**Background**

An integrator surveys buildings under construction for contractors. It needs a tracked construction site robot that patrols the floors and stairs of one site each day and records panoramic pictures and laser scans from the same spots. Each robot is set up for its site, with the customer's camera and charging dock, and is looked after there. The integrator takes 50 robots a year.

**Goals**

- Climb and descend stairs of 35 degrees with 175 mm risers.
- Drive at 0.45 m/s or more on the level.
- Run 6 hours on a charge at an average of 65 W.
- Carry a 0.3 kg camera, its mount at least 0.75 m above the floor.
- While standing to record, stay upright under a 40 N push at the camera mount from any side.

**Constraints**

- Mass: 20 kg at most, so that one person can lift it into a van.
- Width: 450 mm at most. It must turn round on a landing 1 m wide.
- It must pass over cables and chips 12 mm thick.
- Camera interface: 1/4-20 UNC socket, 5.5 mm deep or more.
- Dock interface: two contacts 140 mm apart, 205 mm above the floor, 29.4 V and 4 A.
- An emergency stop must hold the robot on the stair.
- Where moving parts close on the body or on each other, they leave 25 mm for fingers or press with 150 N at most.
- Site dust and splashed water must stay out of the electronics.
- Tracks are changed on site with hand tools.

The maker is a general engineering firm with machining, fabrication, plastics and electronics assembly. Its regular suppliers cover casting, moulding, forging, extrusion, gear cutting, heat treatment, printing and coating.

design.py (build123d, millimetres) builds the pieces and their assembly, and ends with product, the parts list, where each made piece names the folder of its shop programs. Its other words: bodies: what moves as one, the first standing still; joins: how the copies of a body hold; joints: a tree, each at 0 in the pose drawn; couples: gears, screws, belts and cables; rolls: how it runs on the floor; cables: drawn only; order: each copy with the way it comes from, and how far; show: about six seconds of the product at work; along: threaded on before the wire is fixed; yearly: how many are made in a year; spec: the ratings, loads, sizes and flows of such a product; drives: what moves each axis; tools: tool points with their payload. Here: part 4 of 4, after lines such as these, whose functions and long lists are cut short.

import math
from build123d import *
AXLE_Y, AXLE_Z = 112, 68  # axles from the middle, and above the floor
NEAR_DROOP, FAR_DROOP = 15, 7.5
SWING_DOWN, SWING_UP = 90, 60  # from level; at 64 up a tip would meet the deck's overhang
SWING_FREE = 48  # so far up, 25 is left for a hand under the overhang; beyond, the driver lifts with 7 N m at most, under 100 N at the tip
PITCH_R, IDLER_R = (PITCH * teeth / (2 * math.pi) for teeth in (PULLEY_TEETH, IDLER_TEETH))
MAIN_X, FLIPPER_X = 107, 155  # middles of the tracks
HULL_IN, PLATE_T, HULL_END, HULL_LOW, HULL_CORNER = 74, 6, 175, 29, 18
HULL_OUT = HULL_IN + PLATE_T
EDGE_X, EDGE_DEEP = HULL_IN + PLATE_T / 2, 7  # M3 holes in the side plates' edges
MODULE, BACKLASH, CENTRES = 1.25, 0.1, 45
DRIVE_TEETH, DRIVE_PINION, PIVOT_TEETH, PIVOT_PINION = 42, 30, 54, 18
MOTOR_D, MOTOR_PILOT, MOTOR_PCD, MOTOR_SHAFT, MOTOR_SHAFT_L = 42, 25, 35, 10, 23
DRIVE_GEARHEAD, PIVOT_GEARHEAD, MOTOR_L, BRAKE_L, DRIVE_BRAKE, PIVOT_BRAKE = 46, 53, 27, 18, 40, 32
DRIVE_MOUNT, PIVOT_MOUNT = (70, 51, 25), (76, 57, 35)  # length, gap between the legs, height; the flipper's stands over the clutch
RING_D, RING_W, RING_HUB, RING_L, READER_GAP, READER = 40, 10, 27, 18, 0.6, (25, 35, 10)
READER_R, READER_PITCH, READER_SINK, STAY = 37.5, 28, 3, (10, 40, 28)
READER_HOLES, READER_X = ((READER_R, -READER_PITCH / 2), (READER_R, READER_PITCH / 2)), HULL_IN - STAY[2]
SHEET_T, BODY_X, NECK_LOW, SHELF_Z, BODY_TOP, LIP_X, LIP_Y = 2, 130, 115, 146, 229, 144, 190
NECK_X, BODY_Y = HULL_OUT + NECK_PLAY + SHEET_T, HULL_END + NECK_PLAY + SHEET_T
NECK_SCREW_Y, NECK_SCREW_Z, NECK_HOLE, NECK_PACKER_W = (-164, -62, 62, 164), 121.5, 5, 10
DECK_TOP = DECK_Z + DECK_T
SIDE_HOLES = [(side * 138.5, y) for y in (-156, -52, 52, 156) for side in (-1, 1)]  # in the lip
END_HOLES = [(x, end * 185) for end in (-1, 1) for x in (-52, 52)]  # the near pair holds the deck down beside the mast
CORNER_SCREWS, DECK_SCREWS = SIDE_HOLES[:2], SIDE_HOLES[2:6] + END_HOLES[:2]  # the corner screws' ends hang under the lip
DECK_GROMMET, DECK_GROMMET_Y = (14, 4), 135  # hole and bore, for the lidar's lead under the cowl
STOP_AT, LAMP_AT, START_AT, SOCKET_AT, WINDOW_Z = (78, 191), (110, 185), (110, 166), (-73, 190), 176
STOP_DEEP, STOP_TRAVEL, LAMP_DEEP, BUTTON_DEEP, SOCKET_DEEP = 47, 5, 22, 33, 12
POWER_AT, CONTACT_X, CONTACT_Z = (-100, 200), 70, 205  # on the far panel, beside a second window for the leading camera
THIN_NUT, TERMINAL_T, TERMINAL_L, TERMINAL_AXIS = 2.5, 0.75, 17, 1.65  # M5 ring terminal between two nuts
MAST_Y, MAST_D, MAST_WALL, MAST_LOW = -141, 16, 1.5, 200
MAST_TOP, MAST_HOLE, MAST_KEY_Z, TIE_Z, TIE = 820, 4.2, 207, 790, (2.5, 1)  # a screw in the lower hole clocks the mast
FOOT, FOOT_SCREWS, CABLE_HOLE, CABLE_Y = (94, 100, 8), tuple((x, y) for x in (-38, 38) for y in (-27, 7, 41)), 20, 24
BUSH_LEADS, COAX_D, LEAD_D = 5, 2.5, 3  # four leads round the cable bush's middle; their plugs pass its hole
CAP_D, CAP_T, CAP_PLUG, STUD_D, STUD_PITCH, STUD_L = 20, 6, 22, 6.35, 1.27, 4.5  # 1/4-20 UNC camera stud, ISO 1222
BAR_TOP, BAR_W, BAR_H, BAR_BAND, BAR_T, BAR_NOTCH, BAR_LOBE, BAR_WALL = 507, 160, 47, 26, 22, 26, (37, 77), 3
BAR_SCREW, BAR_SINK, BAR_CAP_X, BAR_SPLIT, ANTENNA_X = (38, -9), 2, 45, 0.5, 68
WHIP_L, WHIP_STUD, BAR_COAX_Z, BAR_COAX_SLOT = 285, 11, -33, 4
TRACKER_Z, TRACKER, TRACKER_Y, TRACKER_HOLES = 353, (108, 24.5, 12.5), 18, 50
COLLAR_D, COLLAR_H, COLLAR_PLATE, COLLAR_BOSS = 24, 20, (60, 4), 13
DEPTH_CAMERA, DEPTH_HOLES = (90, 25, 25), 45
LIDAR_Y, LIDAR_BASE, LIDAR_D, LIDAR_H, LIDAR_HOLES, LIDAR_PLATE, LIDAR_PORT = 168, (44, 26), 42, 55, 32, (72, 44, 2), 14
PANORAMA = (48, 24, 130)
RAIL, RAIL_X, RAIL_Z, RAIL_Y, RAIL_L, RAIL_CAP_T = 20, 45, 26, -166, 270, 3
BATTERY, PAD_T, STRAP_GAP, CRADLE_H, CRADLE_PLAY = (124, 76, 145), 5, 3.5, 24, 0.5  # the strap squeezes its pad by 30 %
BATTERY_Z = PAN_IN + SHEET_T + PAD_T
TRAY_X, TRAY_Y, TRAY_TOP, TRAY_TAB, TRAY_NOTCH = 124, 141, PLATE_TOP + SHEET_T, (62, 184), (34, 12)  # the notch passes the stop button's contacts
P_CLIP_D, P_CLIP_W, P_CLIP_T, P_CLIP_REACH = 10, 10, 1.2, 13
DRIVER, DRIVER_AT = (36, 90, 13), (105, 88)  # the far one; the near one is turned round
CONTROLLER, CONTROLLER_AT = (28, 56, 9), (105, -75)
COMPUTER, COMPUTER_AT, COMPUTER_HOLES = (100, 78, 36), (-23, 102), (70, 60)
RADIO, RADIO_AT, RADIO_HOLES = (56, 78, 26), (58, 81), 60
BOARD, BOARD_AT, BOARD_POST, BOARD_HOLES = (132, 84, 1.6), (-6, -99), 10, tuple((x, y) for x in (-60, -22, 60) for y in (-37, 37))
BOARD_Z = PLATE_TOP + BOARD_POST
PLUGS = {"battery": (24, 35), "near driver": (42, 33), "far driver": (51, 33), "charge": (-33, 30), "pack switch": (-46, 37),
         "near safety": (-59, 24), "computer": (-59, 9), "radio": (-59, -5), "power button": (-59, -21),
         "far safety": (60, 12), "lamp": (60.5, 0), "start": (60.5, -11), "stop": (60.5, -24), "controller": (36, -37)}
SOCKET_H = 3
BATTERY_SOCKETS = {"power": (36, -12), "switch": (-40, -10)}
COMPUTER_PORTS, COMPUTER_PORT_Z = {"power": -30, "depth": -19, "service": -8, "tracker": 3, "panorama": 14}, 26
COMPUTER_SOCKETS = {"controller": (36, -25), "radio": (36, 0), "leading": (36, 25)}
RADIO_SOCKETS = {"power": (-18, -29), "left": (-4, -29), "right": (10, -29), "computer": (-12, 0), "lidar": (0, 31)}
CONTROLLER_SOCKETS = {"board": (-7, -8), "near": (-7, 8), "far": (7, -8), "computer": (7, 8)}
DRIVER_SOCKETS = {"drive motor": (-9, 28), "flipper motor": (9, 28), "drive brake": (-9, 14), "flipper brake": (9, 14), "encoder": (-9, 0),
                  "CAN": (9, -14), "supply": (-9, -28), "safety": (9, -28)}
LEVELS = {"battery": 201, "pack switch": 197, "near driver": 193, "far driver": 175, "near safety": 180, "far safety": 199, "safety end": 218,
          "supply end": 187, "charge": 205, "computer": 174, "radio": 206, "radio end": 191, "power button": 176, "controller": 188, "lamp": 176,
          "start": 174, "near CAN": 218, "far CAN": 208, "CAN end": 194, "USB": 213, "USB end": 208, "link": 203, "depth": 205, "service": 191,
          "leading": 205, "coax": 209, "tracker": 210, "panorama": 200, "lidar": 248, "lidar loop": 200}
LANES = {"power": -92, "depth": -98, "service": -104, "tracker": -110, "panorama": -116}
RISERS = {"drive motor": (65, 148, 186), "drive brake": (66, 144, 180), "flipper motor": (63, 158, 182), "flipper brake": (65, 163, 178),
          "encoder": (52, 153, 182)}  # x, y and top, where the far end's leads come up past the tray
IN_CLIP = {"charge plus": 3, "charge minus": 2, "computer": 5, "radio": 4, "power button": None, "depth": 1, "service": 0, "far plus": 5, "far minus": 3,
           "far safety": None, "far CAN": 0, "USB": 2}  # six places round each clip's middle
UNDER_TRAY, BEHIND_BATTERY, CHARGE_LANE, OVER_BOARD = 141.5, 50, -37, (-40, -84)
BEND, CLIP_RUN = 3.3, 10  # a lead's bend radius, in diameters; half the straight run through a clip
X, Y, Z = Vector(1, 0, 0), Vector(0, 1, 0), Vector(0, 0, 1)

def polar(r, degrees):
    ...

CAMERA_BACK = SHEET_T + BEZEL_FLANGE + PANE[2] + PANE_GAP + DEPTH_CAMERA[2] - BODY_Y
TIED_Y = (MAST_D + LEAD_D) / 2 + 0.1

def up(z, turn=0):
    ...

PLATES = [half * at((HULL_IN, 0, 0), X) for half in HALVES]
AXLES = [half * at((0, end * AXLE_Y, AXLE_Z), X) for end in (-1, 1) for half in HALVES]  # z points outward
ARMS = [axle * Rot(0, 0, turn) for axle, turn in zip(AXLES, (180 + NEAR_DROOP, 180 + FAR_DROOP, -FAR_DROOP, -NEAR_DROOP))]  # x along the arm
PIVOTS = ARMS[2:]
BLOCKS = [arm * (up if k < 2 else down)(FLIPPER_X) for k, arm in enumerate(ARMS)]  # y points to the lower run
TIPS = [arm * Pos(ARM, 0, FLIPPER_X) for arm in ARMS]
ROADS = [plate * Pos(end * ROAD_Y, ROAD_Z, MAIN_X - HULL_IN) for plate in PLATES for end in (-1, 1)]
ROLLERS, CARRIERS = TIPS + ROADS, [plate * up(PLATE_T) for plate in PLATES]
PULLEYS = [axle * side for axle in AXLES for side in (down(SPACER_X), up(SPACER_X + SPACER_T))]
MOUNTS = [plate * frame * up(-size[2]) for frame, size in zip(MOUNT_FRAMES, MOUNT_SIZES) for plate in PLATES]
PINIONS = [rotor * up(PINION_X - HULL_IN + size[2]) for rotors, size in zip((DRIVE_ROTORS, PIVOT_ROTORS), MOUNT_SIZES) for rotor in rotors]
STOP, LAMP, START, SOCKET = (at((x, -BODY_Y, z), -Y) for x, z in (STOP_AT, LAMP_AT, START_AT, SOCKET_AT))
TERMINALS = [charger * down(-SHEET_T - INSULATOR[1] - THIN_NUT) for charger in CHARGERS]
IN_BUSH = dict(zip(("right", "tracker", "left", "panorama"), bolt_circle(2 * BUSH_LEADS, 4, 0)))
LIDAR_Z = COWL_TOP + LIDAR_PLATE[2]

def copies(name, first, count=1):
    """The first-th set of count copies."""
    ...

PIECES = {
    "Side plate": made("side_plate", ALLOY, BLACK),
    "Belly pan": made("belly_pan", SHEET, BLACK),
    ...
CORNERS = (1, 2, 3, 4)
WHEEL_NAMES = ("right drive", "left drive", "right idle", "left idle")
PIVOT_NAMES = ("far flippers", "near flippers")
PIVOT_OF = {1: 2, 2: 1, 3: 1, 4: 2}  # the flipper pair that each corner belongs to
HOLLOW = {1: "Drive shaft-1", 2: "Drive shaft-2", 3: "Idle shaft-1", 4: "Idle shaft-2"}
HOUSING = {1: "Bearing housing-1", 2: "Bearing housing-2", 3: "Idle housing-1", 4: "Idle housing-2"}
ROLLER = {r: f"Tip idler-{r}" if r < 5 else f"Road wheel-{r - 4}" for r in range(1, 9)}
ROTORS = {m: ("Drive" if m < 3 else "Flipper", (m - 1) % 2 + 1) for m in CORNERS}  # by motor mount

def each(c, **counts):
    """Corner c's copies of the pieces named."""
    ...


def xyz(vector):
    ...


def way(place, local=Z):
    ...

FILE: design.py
BODIES = {
    "hull": [],
    **{name: [HOLLOW[c], *each(c, Wheel_bearing_inner=2, Wheel_spacer=1, Circlip=1, Track_pulley=2, Limiter=8, Pulley_spacer=1, Arm_bearing_inner=1, Pulley_ring=1,
                               Pulley_screw=4, Pivot_bush=1, Pivot_bearing_outer=1, Bore_circlip=1, Pivot_seal=1),
              *(each(c, Gear_key=1, Drive_gear=1) if c < 3 else [])] for c, name in zip(CORNERS, WHEEL_NAMES)},
    **{name: [*each(p, Clutch_key=1, Clutch_hub=1, Flipper_gear=1, Clutch_nut=1, Clutch_set_screw=1, Coupling_disc=1), *each(3 - p, Encoder_ring=1, Encoder_set_screw=1),
              *[copy for c in CORNERS if PIVOT_OF[c] == p for copy in each(
                  c, Flipper_shaft=1, Shaft_circlip=1, Coupling_key=1, Coupling_hub=1, Coupling_set_screw=1,
                  Pivot_bearing_inner=1, Seal_sleeve=1, Pivot_shim=1, Arm_key=1, Arm_hub=1, Outer_arm=1, Hub_screw=4, End_washer=1, End_screw=1, Hub_cover=1, Cover_screw=3,
                  Inner_arm=1, Arm_bearing_outer=1, Arm_block=1, Inner_block_screw=2, Outer_block_screw=2, Track_guide=1, Guide_screw=1, Tension_cam=1, Cam_screw=1,
                  Tension_fork=1, Idler_axle=1, Idler_bearing_inner=2, Idler_shim=2, Idler_spacer=1, Tip_screw=1, Flipper_track=1)]] for p, name in enumerate(PIVOT_NAMES, 1)},
    "stop": ["Stop head-1"],
    **{f"idler {c}": each(c, Tip_idler=1, Idler_bearing_outer=2) for c in CORNERS},
    **{f"road wheel {k}": [f"Road wheel-{k}", *copies("Idler bearing outer", k + 4, 2)] for k in CORNERS},
    **{f"pinion {m}": [f"{kind} motor shaft-{k}", f"{kind} pinion-{k}", f"Pinion set screw-{m}", f"Pinion bearing inner-{m}"] for m, (kind, k) in ROTORS.items()},
}


def hinge(name, on, place, axis=(-1, 0, 0), **more):
    return {"name": name, "type": "hinge", "on": on, "moves": name, "at": xyz(place.position), "axis": list(axis), **more}


# Wheels turn forward, and flippers lift, with a positive angle.
PIVOT_AXES = ((1, 0, 0), (-1, 0, 0))
JOINTS = [
    *[hinge(name, "hull", axle * up(MAIN_X)) for name, axle in zip(WHEEL_NAMES, AXLES)],
    *[hinge(name, "hull", place, axis, range=[droop - SWING_DOWN, droop + SWING_UP])
      for name, place, axis, droop in zip(PIVOT_NAMES, PIVOTS, PIVOT_AXES, (FAR_DROOP, NEAR_DROOP))],
    *[hinge(f"idler {c}", PIVOT_NAMES[PIVOT_OF[c] - 1], tip) for c, tip in zip(CORNERS, TIPS)],
    *[hinge(f"road wheel {k}", "hull", place) for k, place in zip(CORNERS, ROADS)],
    *[hinge(f"pinion {m}", "hull", place, axis) for m, place, axis in zip(CORNERS, MOUNTS, ((-1, 0, 0), (-1, 0, 0), *PIVOT_AXES))],
    {"name": "stop", "type": "slide", "on": "hull", "moves": "stop", "at": xyz(STOP.position), "axis": [0, 1, 0], "range": [0, STOP_TRAVEL],
     "holds_by": ["Stop head-1", "Stop button-1"]},
]
COUPLES = [
    *[{"follows": f"pinion {k}", "drive": WHEEL_NAMES[k - 1], "ratio": -DRIVE_TEETH / DRIVE_PINION, "between": [f"Drive pinion-{k}", f"Drive gear-{k}"]} for k in (1, 2)],
    *[{"follows": f"pinion {k + 2}", "drive": PIVOT_NAMES[k - 1], "ratio": -PIVOT_TEETH / PIVOT_PINION, "between": [f"Flipper pinion-{k}", f"Flipper gear-{k}"]} for k in (1, 2)],
    *[{"follows": WHEEL_NAMES[k + 1], "drive": WHEEL_NAMES[k - 1], "between": [f"Track pulley-{2 * k + 3}", f"Track pulley-{2 * k - 1}"], "belt": f"Main track-{k}"} for k in (1, 2)],
    *[{"follows": f"idler {c}", "drive": WHEEL_NAMES[c - 1], "between": [f"Tip idler-{c}", f"Track pulley-{2 * c}"], "belt": f"Flipper track-{c}"} for c in CORNERS],
    *[{"follows": f"road wheel {r}", "drive": WHEEL_NAMES[k - 1], "between": [f"Road wheel-{r}", f"Track pulley-{2 * k - 1}"], "belt": f"Main track-{k}"}
      for k in (1, 2) for r in (2 * k - 1, 2 * k)],
]
DRIVES = [
    *[{"joint": WHEEL_NAMES[k - 1], "by": [f"Drive gearhead-{k}", f"Drive motor shaft-{k}"], "rated": 7.5, "peak": 15, "speed": 476, "brake": True} for k in (1, 2)],
    *[{"joint": PIVOT_NAMES[k - 1], "by": [f"Flipper gearhead-{k}", f"Flipper motor shaft-{k}"], "rated": 24, "peak": 35, "speed": 32, "brake": True} for k in (1, 2)],
]


def joined(how, host, guests):
    return [[guest, host, how] for guest in guests]


def lip_under(x, y):
    return PANELS[y > 0] if abs(y) > BODY_Y else f"Body side-{1 if x > 0 else 2}"


PANELS, TRAY_FITTINGS = ("Near panel-1", "Far panel-1"), each(1, Board_standoff=6, Strap_nut=2, Tray_stud=6)
JOINS = [
    *[join for c in CORNERS for join in (
        *joined("press", HOUSING[c], each(c, Wheel_bearing_outer=2, Wheel_seal=1)),
        *joined("press", HOLLOW[c], each(c, Wheel_bearing_inner=2, Pivot_bush=1, Pivot_bearing_outer=1, Pivot_seal=1)),
        *joined("press", f"Side plate-{(c - 1) % 2 + 1}", each(c, Dowel=2)),
        *joined("press", f"{ROTORS[c][0]} pinion-{ROTORS[c][1]}", each(c, Pinion_bearing_inner=1)),
        *joined("press", f"Pulley spacer-{c}", each(c, Arm_bearing_inner=1)),
        *joined("glue", f"Inner arm-{c}", each(c, Arm_bearing_outer=1)),
        *joined("press", f"Wheel carrier-{(c + 1) // 2}", each(c, Road_axle=1)),
        *joined("glue", f"Body side-{(c + 1) // 2}", each(c, Gap_pad=1)))],
    *[join for r in ROLLER for join in (*joined("press", ROLLER[r], each(r, Idler_bearing_outer=2)), *joined("press", f"Track pulley-{r}", each(r, Limiter=4)))],
    *[join for panel in PANELS for join in joined("weld", panel, copies("Body side", 1, 2))],  # TIG, at the four upright corners and across the lips
    *[[f"Deck nut-{k}", lip_under(*point), "press"] for k, point in enumerate(CORNER_SCREWS + DECK_SCREWS, 1)],
    *[[f"Deck shim-{k}", lip_under(*point), "glue"] for k, point in enumerate(SIDE_HOLES + END_HOLES, 1)],
    *[["Deck gasket-1", wall, "glue"] for wall in (*PANELS, *copies("Body side", 1, 2))],
    *joined("press", "Deck-1", copies("Far nut", 1, 4)), *joined("press", "Battery tray-1", copies("Battery tray nut", 1, 2)),
    *joined("press", "Electronics tray-1", TRAY_FITTINGS),
    *joined("press", "Antenna bar cap-1", copies("Bar insert", 1, 2)), *joined("press", "Antenna bar-1", copies("Grip insert", 1, 2)),
    ["Collar insert-1", "Camera collar-1", "press"],  # the five knurled inserts are melted in
    ["Cable bush-1", "Mast foot-1", "press"], ["Cable tie-1", "Mast-1", "tie"], ["Deck grommet-1", "Deck-1", "snap"],
    *[join for k, panel in enumerate(PANELS, 1) for join in joined("glue", f"Window bezel-{k}", [panel, f"Window pane-{k}"])],
    ["Battery pad-1", "Battery tray-1", "glue"], ["Strap pad-1", "Battery strap-1", "glue"], ["Mast cap-1", "Mast-1", "glue"],
    ["Service socket-1", "Near panel-1", "snap"], ["Mast clamp-1", "Mast-1", "clamp"], ["Antenna bar-1", "Mast-1", "clamp"],
]


# ---- Order of assembly
ABOVE, BELOW, NEAR, FAR, RIGHT = [0, 0, 1], [0, 0, -1], [0, -1, 0], [0, 1, 0], [1, 0, 0]


def put(what, source=None, travel=30):
    return {"put": [what] if isinstance(what, str) else what, **({"from": source, "travel": travel} if source else {})}


def group(name, steps, source=None, travel=30):
    return [{"group": name, "steps": steps}, put("@" + name, source, travel)]


def bearing(kind, k):
    return [f"{kind} bearing outer-{k}", f"{kind} bearing inner-{k}"]


def wheel_steps(c):
    """Housing and hollow shaft go into the side plate from outside; the shaft is pressed against an anvil under the inboard inner ring."""
    out, inside = way(AXLES[c - 1]), way(AXLES[c - 1], -Z)
    housing = [put(HOUSING[c]), put(bearing("Wheel", 2 * c - 1), inside), put(f"Wheel spacer-{c}", out), put(bearing("Wheel", 2 * c), out), put(f"Wheel seal-{c}", out)]
    screws = [put(copies(name, (c - 1) % 2 + 1, 4), out, 45) for name in (("Housing screw",) if c < 3 else ("Housing washer", "Idle housing screw"))]
    shaft = [put(HOLLOW[c]), put(f"Pivot bush-{c}", inside)]
    gear = [{"put": [f"Gear key-{c}"], "path": [way(AXLES[c - 1], X * 4), way(AXLES[c - 1], Z * -30)]}, put(f"Drive gear-{c}", inside, 40)] if c < 3 else []
    return [*group(f"housing {c}", housing, out), *screws, *group(f"wheel {c}", shaft, out, 90), *gear, put(f"Circlip-{c}", inside, 10)]


def motor_steps(m):
    (kind, k), out, inside = ROTORS[m], way(MOUNTS[m - 1]), way(MOUNTS[m - 1], -Z)
    mount, screw = ("Motor mount", "Mount screw") if m < 3 else ("Flipper mount", "Flipper mount screw")
    steps = [put([f"{kind} {part}-{k}" for part in ("gearhead", "motor", "brake", "motor shaft")]), put(f"{mount}-{k}", out), put(copies("Gearhead screw", m, 4), out, 40),
             *group(f"pinion {m}", [put(f"{kind} pinion-{k}"), put(bearing("Pinion", m), out, 10)], out, 40), put(f"Pinion set screw-{m}", way(PINIONS[m - 1], -X), 20)]
    off_dowels = [way(MOUNTS[m - 1], Z * -6), way(MOUNTS[m - 1], X * 70)]  # and then out of mesh
    return [put(copies("Dowel", m, 2), inside, 15), {"group": f"motor {m}", "steps": steps}, {"put": [f"@motor {m}"], "path": off_dowels}, put(copies(screw, k, 2), inside, 50)]


def pivot_steps(c):
    """The shaft goes through its wheel from outside; clutch or encoder ring, and the coupling's hub, go on from inside."""
    out, inside, keyway, screw = (way(ARMS[c - 1], local) for local in (Z, -Z, X, -X))
    if c < 3:
        fitted = [put(f"Encoder ring-{c}", inside, 50), put(f"Encoder set screw-{c}", screw, 20)]
    else:
        clutch = [put(f"Clutch hub-{c - 2}"), put(f"Flipper gear-{c - 2}", inside, 40), put(f"Clutch nut-{c - 2}", inside)]
        fitted = [put(f"Clutch key-{c - 2}", keyway, 10), *group(f"clutch {c - 2}", clutch, inside, 80), put(f"Clutch set screw-{c - 2}", screw, 20)]
    return [*group(f"pivot {c}", [put(f"Flipper shaft-{c}"), put(f"Shaft circlip-{c}", out, 60)], out, 140), put(bearing("Pivot", c), out, 60),
            put(f"Bore circlip-{c}", out, 50), put(f"Pivot seal-{c}", out, 50), *fitted,
            put(f"Coupling key-{c}", keyway, 10), put(f"Coupling hub-{c}", inside), put(f"Coupling set screw-{c}", screw, 20)]


def roller_steps(r):
    out, inside = way(ROLLERS[r - 1]), way(ROLLERS[r - 1], -Z)
    return [put(ROLLER[r]), put(bearing("Idler", 2 * r - 1), inside, 15), put(f"Idler spacer-{r}", out), put(bearing("Idler", 2 * r), out, 15)]


def carrier_steps(k):
    out = way(PLATES[k - 1])
    carrier = [put(f"Wheel carrier-{k}"), put(copies("Road axle", k, 2), out, 15), put(f"Jack screw-{k}", way(PLATES[k - 1], -X))]
    return [*group(f"carrier {k}", carrier, out, 15), put(copies("Carrier screw", k, 3), out, 20)]


def half_steps(k):
    inside = way(PLATES[k - 1], -Z)
    return [put(f"Side plate-{k}"), *wheel_steps(k), *wheel_steps(k + 2), *carrier_steps(k), *pivot_steps(k), *motor_steps(k), *pivot_steps(k + 2),
            put(f"Coupling disc-{k}", inside, 15), *motor_steps(k + 2), put(f"Encoder stay-{k}", inside, 80), put(f"Encoder reader-{k}", inside, 50),
            put(copies("Reader screw", k, 2), inside, 50)]


def laid(belt):
    return {"put": [belt], "in_place": "wound"}  # an endless belt, laid round pulleys that are still loose


def pulley_group(k, source=None):
    return group(f"pulley {k}", [put(f"Track pulley-{k}"), put(copies("Limiter", k, 4), way(PULLEYS[k - 1], -Z), 10)], source, 50)


def track_steps(k):
    """With the idle wheel slid back, the main track goes on together with its pulleys and road wheels; then the jack screw tensions it."""
    out = way(PLATES[k - 1])
    wheels = [*pulley_group(2 * k - 1), *pulley_group(2 * k + 3, out),
              *[step for r in (2 * k + 3, 2 * k + 4) for step in group(f"roller {r}", roller_steps(r), out, 50)], laid(f"Main track-{k}")]
    under_neck = [[0, 0, NECK_LOW - NECK_SCREW_Z - NECK_PACKER_W / 2 - 0.2], way(PLATES[k - 1], Z * 60)]
    return [{"put": [f"Neck packer-{k}"], "path": under_neck}, put(copies("Neck screw", k, 4), out, 70), *group(f"track {k}", wheels, out, 100),
            put(copies("Road washer", k, 2), out, 10), put(copies("Road screw", k, 2), out, 20)]


def flipper_steps(c):
    """On the bench the belt is laid round the drawn-back idler, and the loose pulley is tilted into its loop; all go onto the pilot together."""
    out, inside, along = (way(ARMS[c - 1], local) for local in (Z, -Z, X))
    lower = way(BLOCKS[c - 1], Y)
    inner = [put(f"Inner arm-{c}"), put(f"Arm block-{c}", out), put(copies("Inner block screw", c, 2), inside, 15),
             put(f"Track guide-{c}", lower), put(f"Guide screw-{c}", lower, 40), put(f"Tension cam-{c}", out, 50), put(f"Cam screw-{c}", inside, 15), put(f"Tension fork-{c}", along, 50),
             *group(f"roller {c}", roller_steps(c), along, 50), put(copies("Idler shim", c, 2), along), put(f"Idler axle-{c}", inside, 45),
             *group(f"spacer {c}", [put(f"Pulley spacer-{c}"), put(bearing("Arm", c), out, 15)], inside, 15), *pulley_group(2 * c, out), laid(f"Flipper track-{c}")]
    outer = [put(f"Outer arm-{c}"), put(f"Arm hub-{c}", inside, 15), put(copies("Hub screw", c, 4), out, 15)]
    return [*group(f"inner arm {c}", inner, out, 70), put(f"Pulley ring-{c}", out, 50),
            put(copies("Pulley screw", c, 4), out, 70), put(f"Seal sleeve-{c}", out, 50), put(f"Pivot shim-{c}", out, 40), put(f"Arm key-{c}", along, 10),
            *group(f"outer arm {c}", outer, out, 40), put(each(c, Outer_block_screw=2, Tip_screw=1), out, 20), put(f"End washer-{c}", out, 10),
            put(f"End screw-{c}", out, 20), put(f"Hub cover-{c}", out, 20), put(copies("Cover screw", c, 3), out, 20)]


def rail_steps(k, bracket):
    steps = [put(f"Rail-{k}"), put(copies("Slot nut", k, 2), FAR, 60), put(bracket, ABOVE), put(copies("Rail screw", k, 2), ABOVE),
             put(f"Rail cap-{k}", NEAR, 10), put(f"Rail cap screw-{k}", NEAR, 20)]
    return [*group(f"rail {k}", steps, NEAR), put(copies("Bracket screw", k, 2), NEAR, 60)]


PAN = [put("Belly pan-1"), put("Nut bar-1", FAR, 10), *rail_steps(1, "Right bracket-1"), *rail_steps(2, "Left bracket-1"),
       *group("cradle", [put("Battery tray-1"), put(copies("Battery tray nut", 1, 2), ABOVE), put("Battery pad-1", ABOVE)], ABOVE, 110),
       put(copies("Battery tray screw", 1, 2), BELOW, 15)]
BODY = [put("Near panel-1"), put(copies("Body side", 1, 2), FAR), put("Far panel-1", FAR), put(copies("Deck nut", 1, 8), BELOW, 10),
        *[put(f"Window {part}-{k}", inside, 10) for k, inside in enumerate((FAR, NEAR), 1) for part in ("bezel", "pane")],
        put("Deck gasket-1", ABOVE), put(copies("Deck shim", 1, 12), ABOVE, 10), put(copies("Gap pad", 1, 4), ABOVE, 90)]
TRAY = [put("Electronics tray-1"), put(TRAY_FITTINGS, BELOW, 15), put(copies("Depth camera", 1, 2), ABOVE, 50),
        put(copies("Depth camera screw", 1, 2), FAR, 10), put(copies("Depth camera screw", 2, 2), NEAR, 10),
        put(["Computer-1", "Radio-1", "Controller-1", *copies("Motor driver", 1, 2)], ABOVE, 50), put(copies("Box screw", 1, 6), BELOW), put(copies("Stud nut", 1, 6), ABOVE),
        put("Power board-1", ABOVE), put(copies("Board screw", 1, 6), ABOVE)]

CONTROLS = [put(["Stop button-1", "Stop head-1", "Lamp-1", "Push button-1", "Button cap-1", "Service socket-1"], NEAR, 40), put(["Stop nut-1", "Lamp nut-1", "Button nut-1"], FAR, 35),
            put("Stop contacts-1", FAR, 10), put(["Push button-2", "Button cap-2", *copies("Contact insulator", 1, 2)], FAR, 40),
            put(["Button nut-2", *copies("Contact insulator", 2, 2)], NEAR, 35),
            put(copies("Charging contact", 1, 2), FAR), *[put(copies(name, 1, 2), NEAR, 15) for name in ("Contact nut", "Ring terminal", "Terminal nut")]]
TRACKER_STEPS = [put("Camera collar-1"), put("Collar insert-1", FAR, 10), put("Tracking camera-1", FAR, 10), put(copies("Tracking camera screw", 1, 2), NEAR)]
ANTENNAS = [put("Antenna bar-1"), put(copies("Grip insert", 1, 2), FAR, 10), put(copies("Antenna", 1, 2), ABOVE), put(copies("Antenna nut", 1, 2), BELOW, 50)]
COWL = [put("Cowl-1"), put("Lidar plate-1", ABOVE), put("Lidar-1", ABOVE), put(copies("Lidar screw", 1, 2), BELOW, 40)]
# The greased O-ring slides up the mast unsqueezed, so that neither the tube's end nor its key hole cuts it; foot and backing plate shut it in.
DECK = [put("Deck-1"), put(copies("Far nut", 1, 4), ABOVE, 10), put("Deck grommet-1", ABOVE, 10), put("Mast foot-1", ABOVE), put("Mast-1", ABOVE, 50), put("Mast seal-1", BELOW, 40),
        *group("mast socket", [put("Backing plate-1"), put("Mast clamp-1", BELOW), put(copies("Clamp fixing screw", 1, 2), ABOVE)], BELOW, 40),
        put(copies("Foot screw", 1, 6), BELOW, 40), put("Cable bush-1", ABOVE), put("Mast key screw-1", FAR, 15), put("Clamp screw-1", RIGHT, 40),
        *group("tracker", TRACKER_STEPS, FAR), put("Collar cap-1", NEAR), put("Collar screw-1", NEAR, 40), *group("antennas", ANTENNAS, NEAR),
        *group("bar cap", [put("Antenna bar cap-1"), put(copies("Bar insert", 1, 2), FAR, 10)], FAR), put(copies("Grip screw", 1, 2), FAR), put(copies("Bar screw", 1, 2), NEAR),
        put("Mast cap-1", ABOVE), put("Camera stud-1", ABOVE, 15),
        put("Panoramic camera-1", ABOVE, 15), {"put": ["Cable tie-1"], "in_place": "tied"}, put(copies("Cowl post", 1, 4), ABOVE, 15),
        *group("cowl", COWL, ABOVE, 40), put(copies("Cowl screw", 1, 4), ABOVE, 15)]
ORDER = [
    *group("right half", half_steps(1)), *group("left half", half_steps(2), [-1, 0, 0], 2 * HULL_OUT),
    *group("pan", PAN, BELOW, 140), put(copies("Floor screw", 1, 8), BELOW, 15),
    *[put(copies("Wall packer", k, 2), way(plate), 15) for k, plate in enumerate(PLATES, 1)], put(copies("Wall screw", 1, 4), NEAR, 15), put(copies("Wall screw", 2, 4), FAR, 15),
    *group("body", BODY, ABOVE, 50),
    *track_steps(1), *track_steps(2),
    *[step for c in CORNERS for step in flipper_steps(c)],
    *CONTROLS, *group("tray", TRAY, ABOVE, 110), put(each(1, Tray_screw=4, Cable_clip=2), ABOVE, 90), put(copies("Clip screw", 1, 2), ABOVE, 90), put("Battery-1", ABOVE, 200),
    *group("strap", [put("Battery strap-1"), put("Strap pad-1", BELOW, 45)], ABOVE, 90), put(copies("Strap screw", 1, 2), ABOVE, 90),
    *group("deck", DECK, ABOVE, 50), put(each(1, Deck_screw=6, Corner_screw=2), ABOVE, 20), put(copies("Far screw", 1, 4), BELOW, 15),
]


# ---- Harness. No lead crosses a joint. The tray's leads pass the battery in a clip on each side, so that it lifts out; those of motors, brakes and
# encoders stand up past the tray's ends, and are plugged in from above; the deck's hang free, and are long enough to raise the deck and unplug them.
def lead(d, *corners, finish="black rubber"):
    """A cable along straight runs, with a bend at each corner."""
    corners = [Vector(p) for p in corners]
    ways = [(b - a).normalized() for a, b in zip(corners, corners[1:])]
    points = [(corners[0], ways[0])]
    for corner, before, after in zip(corners[1:], ways, ways[1:]):
        leg = BEND * d * math.tan(math.radians(before.get_angle(after)) / 2)
        points += [(corner - before * leg, before), (corner + after * leg, after)]
    return {"d": d, "finish": finish, "through": [["hull", xyz(p), xyz(w)] for p, w in (*points, (corners[-1], ways[-1]))]}


def rise(point, z):
    return point[0], point[1], z


def bridge(d, start, z, end, **more):
    """Out of one socket, across at height z, and down into another."""
    return lead(d, start, rise(start, z), rise(end, z), end, **more)


def socket(size, place, base, spot):
    return place[0] + spot[0], place[1] + spot[1], base + size[2] + SOCKET_H


def to_port(name):
    """The last corners of a lead that runs along its lane into the computer."""
    y, z = COMPUTER_AT[1] + COMPUTER_PORTS[name], TRAY_TOP + COMPUTER_PORT_Z
    return (LANES[name], BEHIND_BATTERY, z), (LANES[name], y, z), (COMPUTER_AT[0] - COMPUTER[0] / 2 - SOCKET_H, y, z)


def past_battery(side, name):
    """Two corners, near then far: a lead's run through that side's clip."""
    x, z = (0, 0) if IN_CLIP[name] is None else polar(LEAD_D + 0.2, 60 * IN_CLIP[name])
    return [(side * (EDGE_X + P_CLIP_REACH + x), y, TRAY_TOP + P_CLIP_T + P_CLIP_D / 2 + z) for y in (-CLIP_RUN, CLIP_RUN)]


def leaving(point, level):
    return point, rise(point, LEVELS[level])


def entering(point, level):
    return leaving(point, level)[::-1]


def pole(point, x=0, y=0):
    return point[0] + x, point[1] + y, point[2]


def from_panel(d, place, deep, name):
    """From the back of a part in the near panel to its plug on the board."""
    (x, z), plug = place, ON_BOARD[name]
    return lead(d, (x, deep - BODY_Y, z), (x, max(plug[1], deep - BODY_Y + 14), z), rise(plug, LEVELS.get(name, z)), plug)


def motor_leads(end):
    """Drive motor, its brake, flipper motor, its brake and the pivot's encoder, at one end of the hull."""
    drive_y, pivot_z, r = AXLE_Y - CENTRES, AXLE_Z + CENTRES, MOTOR_D / 2 + 0.4
    drive, pivot = DRIVE_MOUNT[2] + DRIVE_GEARHEAD - HULL_IN, HULL_IN - PIVOT_MOUNT[2] - PIVOT_GEARHEAD
    starts = {"drive motor": (5, (drive + 2.5, drive_y, AXLE_Z + r), UNDER_TRAY),
              "drive brake": (3, (drive + MOTOR_L + 11, drive_y, AXLE_Z + DRIVE_BRAKE / 2), UNDER_TRAY),
              "flipper motor": (4, (pivot - 2.5, AXLE_Y + r, pivot_z), None),
              "flipper brake": (3, (pivot - MOTOR_L - 11, AXLE_Y, pivot_z + PIVOT_BRAKE / 2), UNDER_TRAY),
              "encoder": (3, (READER[2] / 2 - READER_X, AXLE_Y + READER_R, AXLE_Z + READER[1] / 2), pivot_z - 11)}
    leads = []
    for name, (d, start, level) in starts.items():
        (x, y, top), z = RISERS[name], level or start[2]
        corners = [start, *([rise(start, z)] if level else []), *([(start[0], y, z)] if y - start[1] > 3 * BEND else []),
                   (x, y, z), (x, y, top), rise(ON_DRIVER[name], top), ON_DRIVER[name]]
        leads.append(lead(d, *[(end * x, end * y, z) for x, y, z in corners]))
    return leads


def antenna_lead(side, name, *beside_mast):
    run = [(side * ANTENNA_X, 0, BAR_TOP - WHIP_STUD), *[(side * x, 0, BAR_TOP + BAR_COAX_Z) for x in (ANTENNA_X, 10)], *beside_mast]
    return lead(COAX_D, *[(x, MAST_Y + y, z) for x, y, z in run], *through_bush(name, "coax"), *entering(ON_RADIO[name], "coax"))


def through_bush(name, level):
    x, y = IN_BUSH[name]
    return [(x, MAST_Y + CABLE_Y + y, z) for z in (DECK_TOP + 3 * FOOT[2], LEVELS[level])]


def mast_lead(name, *beside_mast):
    return lead(LEAD_D, *[(x, MAST_Y + y, z) for x, y, z in beside_mast], *through_bush(name, name), (LANES[name], -BEHIND_BATTERY, LEVELS[name]), *to_port(name))


def charge_lead(side, name, finish):
    """From the board, round the battery and over the computer, to a contact's ring terminal."""
    end = (TERMINALS[side > 0] * Pos(TERMINAL_L, 0, TERMINAL_AXIS)).position
    pin, y = pole(ON_BOARD["charge"], y=-side * 2.7), BEHIND_BATTERY - side * 2
    return lead(2.5, *leaving(pin, "charge"), (-EDGE_X - side * 2, -BEHIND_BATTERY - side * 2, LEVELS["charge"]), *past_battery(-1, f"charge {name}"),
                (-EDGE_X + side * 2, y, end.Z), (CHARGE_LANE + side * 2, y, end.Z), (CHARGE_LANE + side * 2, end.Y, end.Z), end, finish=finish)


ON_BOARD = {name: (BOARD_AT[0] + x, BOARD_AT[1] + y, BOARD_Z + BOARD[2]) for name, (x, y) in PLUGS.items()}
ON_BATTERY = {name: socket(BATTERY, (0, 0), BATTERY_Z, spot) for name, spot in BATTERY_SOCKETS.items()}
ON_COMPUTER = {name: socket(COMPUTER, COMPUTER_AT, TRAY_TOP, spot) for name, spot in COMPUTER_SOCKETS.items()}
ON_RADIO = {name: socket(RADIO, RADIO_AT, TRAY_TOP, spot) for name, spot in RADIO_SOCKETS.items()}
ON_CONTROLLER = {name: socket(CONTROLLER, CONTROLLER_AT, TRAY_TOP, spot) for name, spot in CONTROLLER_SOCKETS.items()}
ON_DRIVER = {name: socket(DRIVER, DRIVER_AT, TRAY_TOP, spot) for name, spot in DRIVER_SOCKETS.items()}
ON_NEAR_DRIVER = {name: (-x, -y, z) for name, (x, y, z) in ON_DRIVER.items()}
ON_DEPTH_CAMERAS = [(end * (DEPTH_CAMERA[0] / 2 - 13), end * (DEPTH_CAMERA[2] / 2 - CAMERA_BACK), WINDOW_Z + DEPTH_CAMERA[1] / 2) for end in (-1, 1)]
ON_TRACKER = Vector(8 - TRACKER[0] / 2, TRACKER_Y + TRACKER[2] / 2, TRACKER_Z - TRACKER[1] / 2)  # from the mast's axis, as the next is
ON_PANORAMA, ON_SOCKET = Vector(PANORAMA[0] / 2, 0, MAST_TOP + 25), Vector(SOCKET_AT[0], SOCKET_DEEP - BODY_Y, SOCKET_AT[1])
ON_POWER_BUTTON = (POWER_AT[0], BODY_Y - BUTTON_DEEP, POWER_AT[1])
POLES = ((-1, "plus", "#b01818 plastic"), (1, "minus", "black rubber"))  # plus lies left on the battery's plug, and toward the near end on the drivers'
LIDAR_LOOP = [(x, y, LEVELS["lidar loop"]) for x, y in ((0, DECK_GROMMET_Y), (100, DECK_GROMMET_Y + 5), (100, ON_RADIO["lidar"][1]))]
CABLES = [
    # power
    *[bridge(3.6, pole(ON_BATTERY["power"], 3.2 * side), LEVELS["battery"], pole(ON_BOARD["battery"], 3.6 * side), finish=finish) for side, _, finish in POLES],
    *[charge_lead(*wire) for wire in POLES],
    *[lead(3, *leaving(pole(ON_BOARD["near driver"], y=2.5 * side), "near driver"), pole(rise(OVER_BOARD, LEVELS["near driver"]), y=2.5 * side),
           *entering(pole(ON_NEAR_DRIVER["supply"], y=2 * side), "near driver"), finish=finish) for side, _, finish in POLES],
    *[lead(3, *leaving(pole(ON_BOARD["far driver"], y=2.5 * side), "far driver"), *past_battery(1, f"far {name}"), *entering(pole(ON_DRIVER["supply"], -2.5 * side), "supply end"),
           finish=finish) for side, name, finish in POLES],
    *motor_leads(-1), *motor_leads(1),
    lead(3, *leaving(ON_BOARD["computer"], "computer"), *past_battery(-1, "computer"), *to_port("power")),
    lead(3, *leaving(ON_BOARD["radio"], "radio"), *past_battery(-1, "radio"), (-EDGE_X, BEHIND_BATTERY + 8, LEVELS["radio end"]), *entering(ON_RADIO["power"], "radio end")),
    bridge(4, ON_BOARD["controller"], LEVELS["controller"], ON_CONTROLLER["board"]),
    # stop circuit, buttons and lamp
    bridge(3, ON_BOARD["near safety"], LEVELS["near safety"], ON_NEAR_DRIVER["safety"]),
    lead(3, *leaving(ON_BOARD["far safety"], "far safety"), *past_battery(1, "far safety"), *entering(ON_DRIVER["safety"], "safety end")),
    from_panel(3, STOP_AT, STOP_DEEP, "stop"), from_panel(2.5, LAMP_AT, LAMP_DEEP, "lamp"), from_panel(2.5, START_AT, BUTTON_DEEP, "start"),
    lead(3, *leaving(ON_BOARD["power button"], "power button"), (-EDGE_X - P_CLIP_REACH, -BEHIND_BATTERY, LEVELS["power button"]), *past_battery(-1, "power button"),
         (POWER_AT[0], BEHIND_BATTERY, POWER_AT[1]), ON_POWER_BUTTON),
    bridge(2.5, ON_BOARD["pack switch"], LEVELS["pack switch"], ON_BATTERY["switch"]),
    # CAN, USB and Ethernet
    bridge(3, ON_CONTROLLER["near"], LEVELS["near CAN"], ON_NEAR_DRIVER["CAN"]),
    lead(3, *leaving(ON_CONTROLLER["far"], "far CAN"), *past_battery(1, "far CAN"), *entering(ON_DRIVER["CAN"], "CAN end")),
    lead(3, *leaving(ON_CONTROLLER["computer"], "USB"), *past_battery(1, "USB"), (EDGE_X + P_CLIP_REACH, ON_COMPUTER["controller"][1], LEVELS["USB end"]),
         *entering(ON_COMPUTER["controller"], "USB end")),
    bridge(3, ON_COMPUTER["radio"], LEVELS["link"], ON_RADIO["computer"]), bridge(3, ON_DEPTH_CAMERAS[1], LEVELS["leading"], ON_COMPUTER["leading"]),
    lead(4, *leaving((0, LIDAR_Y, LIDAR_Z), "lidar"), (0, DECK_GROMMET_Y, LEVELS["lidar"]), *LIDAR_LOOP, *entering(ON_RADIO["lidar"], "lidar loop")),
    lead(3, *leaving(ON_DEPTH_CAMERAS[0], "depth"), (-EDGE_X - P_CLIP_REACH, -BEHIND_BATTERY, LEVELS["depth"]), *past_battery(-1, "depth"), *to_port("depth")),
    lead(3, ON_SOCKET, ON_SOCKET + Y * 8, rise(pole(tuple(ON_SOCKET), y=30), LEVELS["service"]), (LANES["service"], -BEHIND_BATTERY, LEVELS["service"]),
         *past_battery(-1, "service"), *to_port("service")),
    # down the mast, behind it: every lead is laid on with its plugs
    mast_lead("tracker", ON_TRACKER, ON_TRACKER + (8, 0, -7), (0, CABLE_Y + BUSH_LEADS, ON_TRACKER.Z - 11)),
    mast_lead("panorama", ON_PANORAMA, ON_PANORAMA + X * 14, (PANORAMA[0] / 2 + 6, 8, MAST_TOP), (0, TIED_Y, TIE_Z + 8), (0, TIED_Y, TIE_Z - 8),
              *[(0, BAR_T / 2 + 2, z) for z in (BAR_TOP + 8, BAR_TOP - BAR_H)], *[(-9, 11, TRACKER_Z + side * COLLAR_H) for side in (1, -1)]),
    antenna_lead(-1, "left", (-15, 0, TRACKER_Z), (-11, 6, TRACKER_Z - 40)),
    antenna_lead(1, "right", (7, 7, BAR_TOP - 70), *[(9, 11, TRACKER_Z + side * COLLAR_H) for side in (1, -1)]),
]

STRIDE = 400
STRIDE_TURN = round(math.degrees(STRIDE / PITCH_R))

product = {
    "name": "Tracked site-survey robot",
    "yearly": 50,
    "pieces": PIECES,
    "bodies": BODIES,
    "joins": JOINS,
    "joints": JOINTS,
    "couples": COUPLES,
    "drives": DRIVES,
    "tools": [{"on": "Mast cap-1", "at": [0, MAST_Y, MAST_TOP + CAP_T], "payload_kg": 0.3}],
    "rolls": {"along": [0, 1, 0], "wheels": []},  # no wheel touches the floor: it runs on its six tracks, which the two drives turn
    # Battery, drivers and charging contacts have a wire for each pole; every other cable has a core for each. No plug on the power board fits a socket
    # of another voltage. Supply rails, all from the battery (25.2 V, 30 A at most, XT60 and 2.5 mm2) through that board:
    #   motor rail 25.2 V, 25 A fuse, relays K2 and K1 in series -> near and far driver (XT30, 1.5 mm2). K2 closes first and charges the drivers through
    #     10 ohm (2.9 A); the controller closes K1 when they are full. Each driver feeds one drive motor (4 A, 8 A peak) and one flipper motor (held to
    #     1.1 A, 1.6 A peak) with their Hall sensors, and reads that end's pivot encoder. The lamp shows that the rail is live.
    #   brake rail 25.2 V, 1.5 A, from the logic rail through K3 and K4 in series -> each driver's two brake outputs (0.3 A to open, 1 W to hold). The motors
    #     cannot feed it, so the brakes close at a stop, downhill too.
    #   stop circuit 12 V, 0.3 A: each of the stop button's contacts holds one force-guided relay, K3 or K4, which only the start button can pull in. Either
    #     one takes an STO input from both drivers, drops one power relay and cuts the brake rail. The controller reads the button, both channels and the
    #     rail behind each power relay, and allows no start after a contact has stuck.
    #   logic rail 25.2 V, 5 A fuse -> computer (1.2 A; its USB ports feed the four cameras and the service socket) and two converters:
    #     12 V, 2 A -> radio (it feeds the lidar and both antennas); 5 V, 2 A -> controller (a CAN lead to each driver, USB to the computer).
    #   on and off: the far panel's button closes the pack's switch input, and the controller keeps it closed through an optocoupler. At the next press
    #     it halts the computer and lets go, and the pack cuts every rail.
    #   charge 29.4 V, 4 A: far panel's contacts -> 7.5 A fuse and diode -> battery.
    # There is no fan: computer, radio and drivers lie on the tray, which passes their heat through the side plates and four gap pads to the skin.
    "cables": CABLES,
    "order": ORDER,
    "show": [
        {"move": {"far flippers": FAR_DROOP + SWING_FREE}, "seconds": 2},
        {"move": {"near flippers": NEAR_DROOP + SWING_FREE, "roll": STRIDE, "right drive": STRIDE_TURN, "left drive": STRIDE_TURN}, "seconds": 2.2},
        {"move": {"far flippers": 0, "near flippers": 0, "roll": 0, "right drive": 0, "left drive": 0}, "seconds": 2.2},
    ],
    "spec": {"grams": 20000, "volts": 25.2, "watts": 65, "run_hours": 6,
             "mates": [["Camera stud-1", "1/4-20"]],
             "loads": [*[{"joint": drive["joint"], "newton_metres": drive["peak"]} for drive in DRIVES],
                       {"on": "Rail-1", "newtons": 100, "way": ABOVE, "at": [RAIL_X, RAIL_Y - RAIL_L, RAIL_Z]},  # its tip skids on the floor at a stair's foot
                       {"on": "Mast cap-1", "newtons": 60, "way": FAR, "at": [0, MAST_Y, MAST_TOP]}]},
}
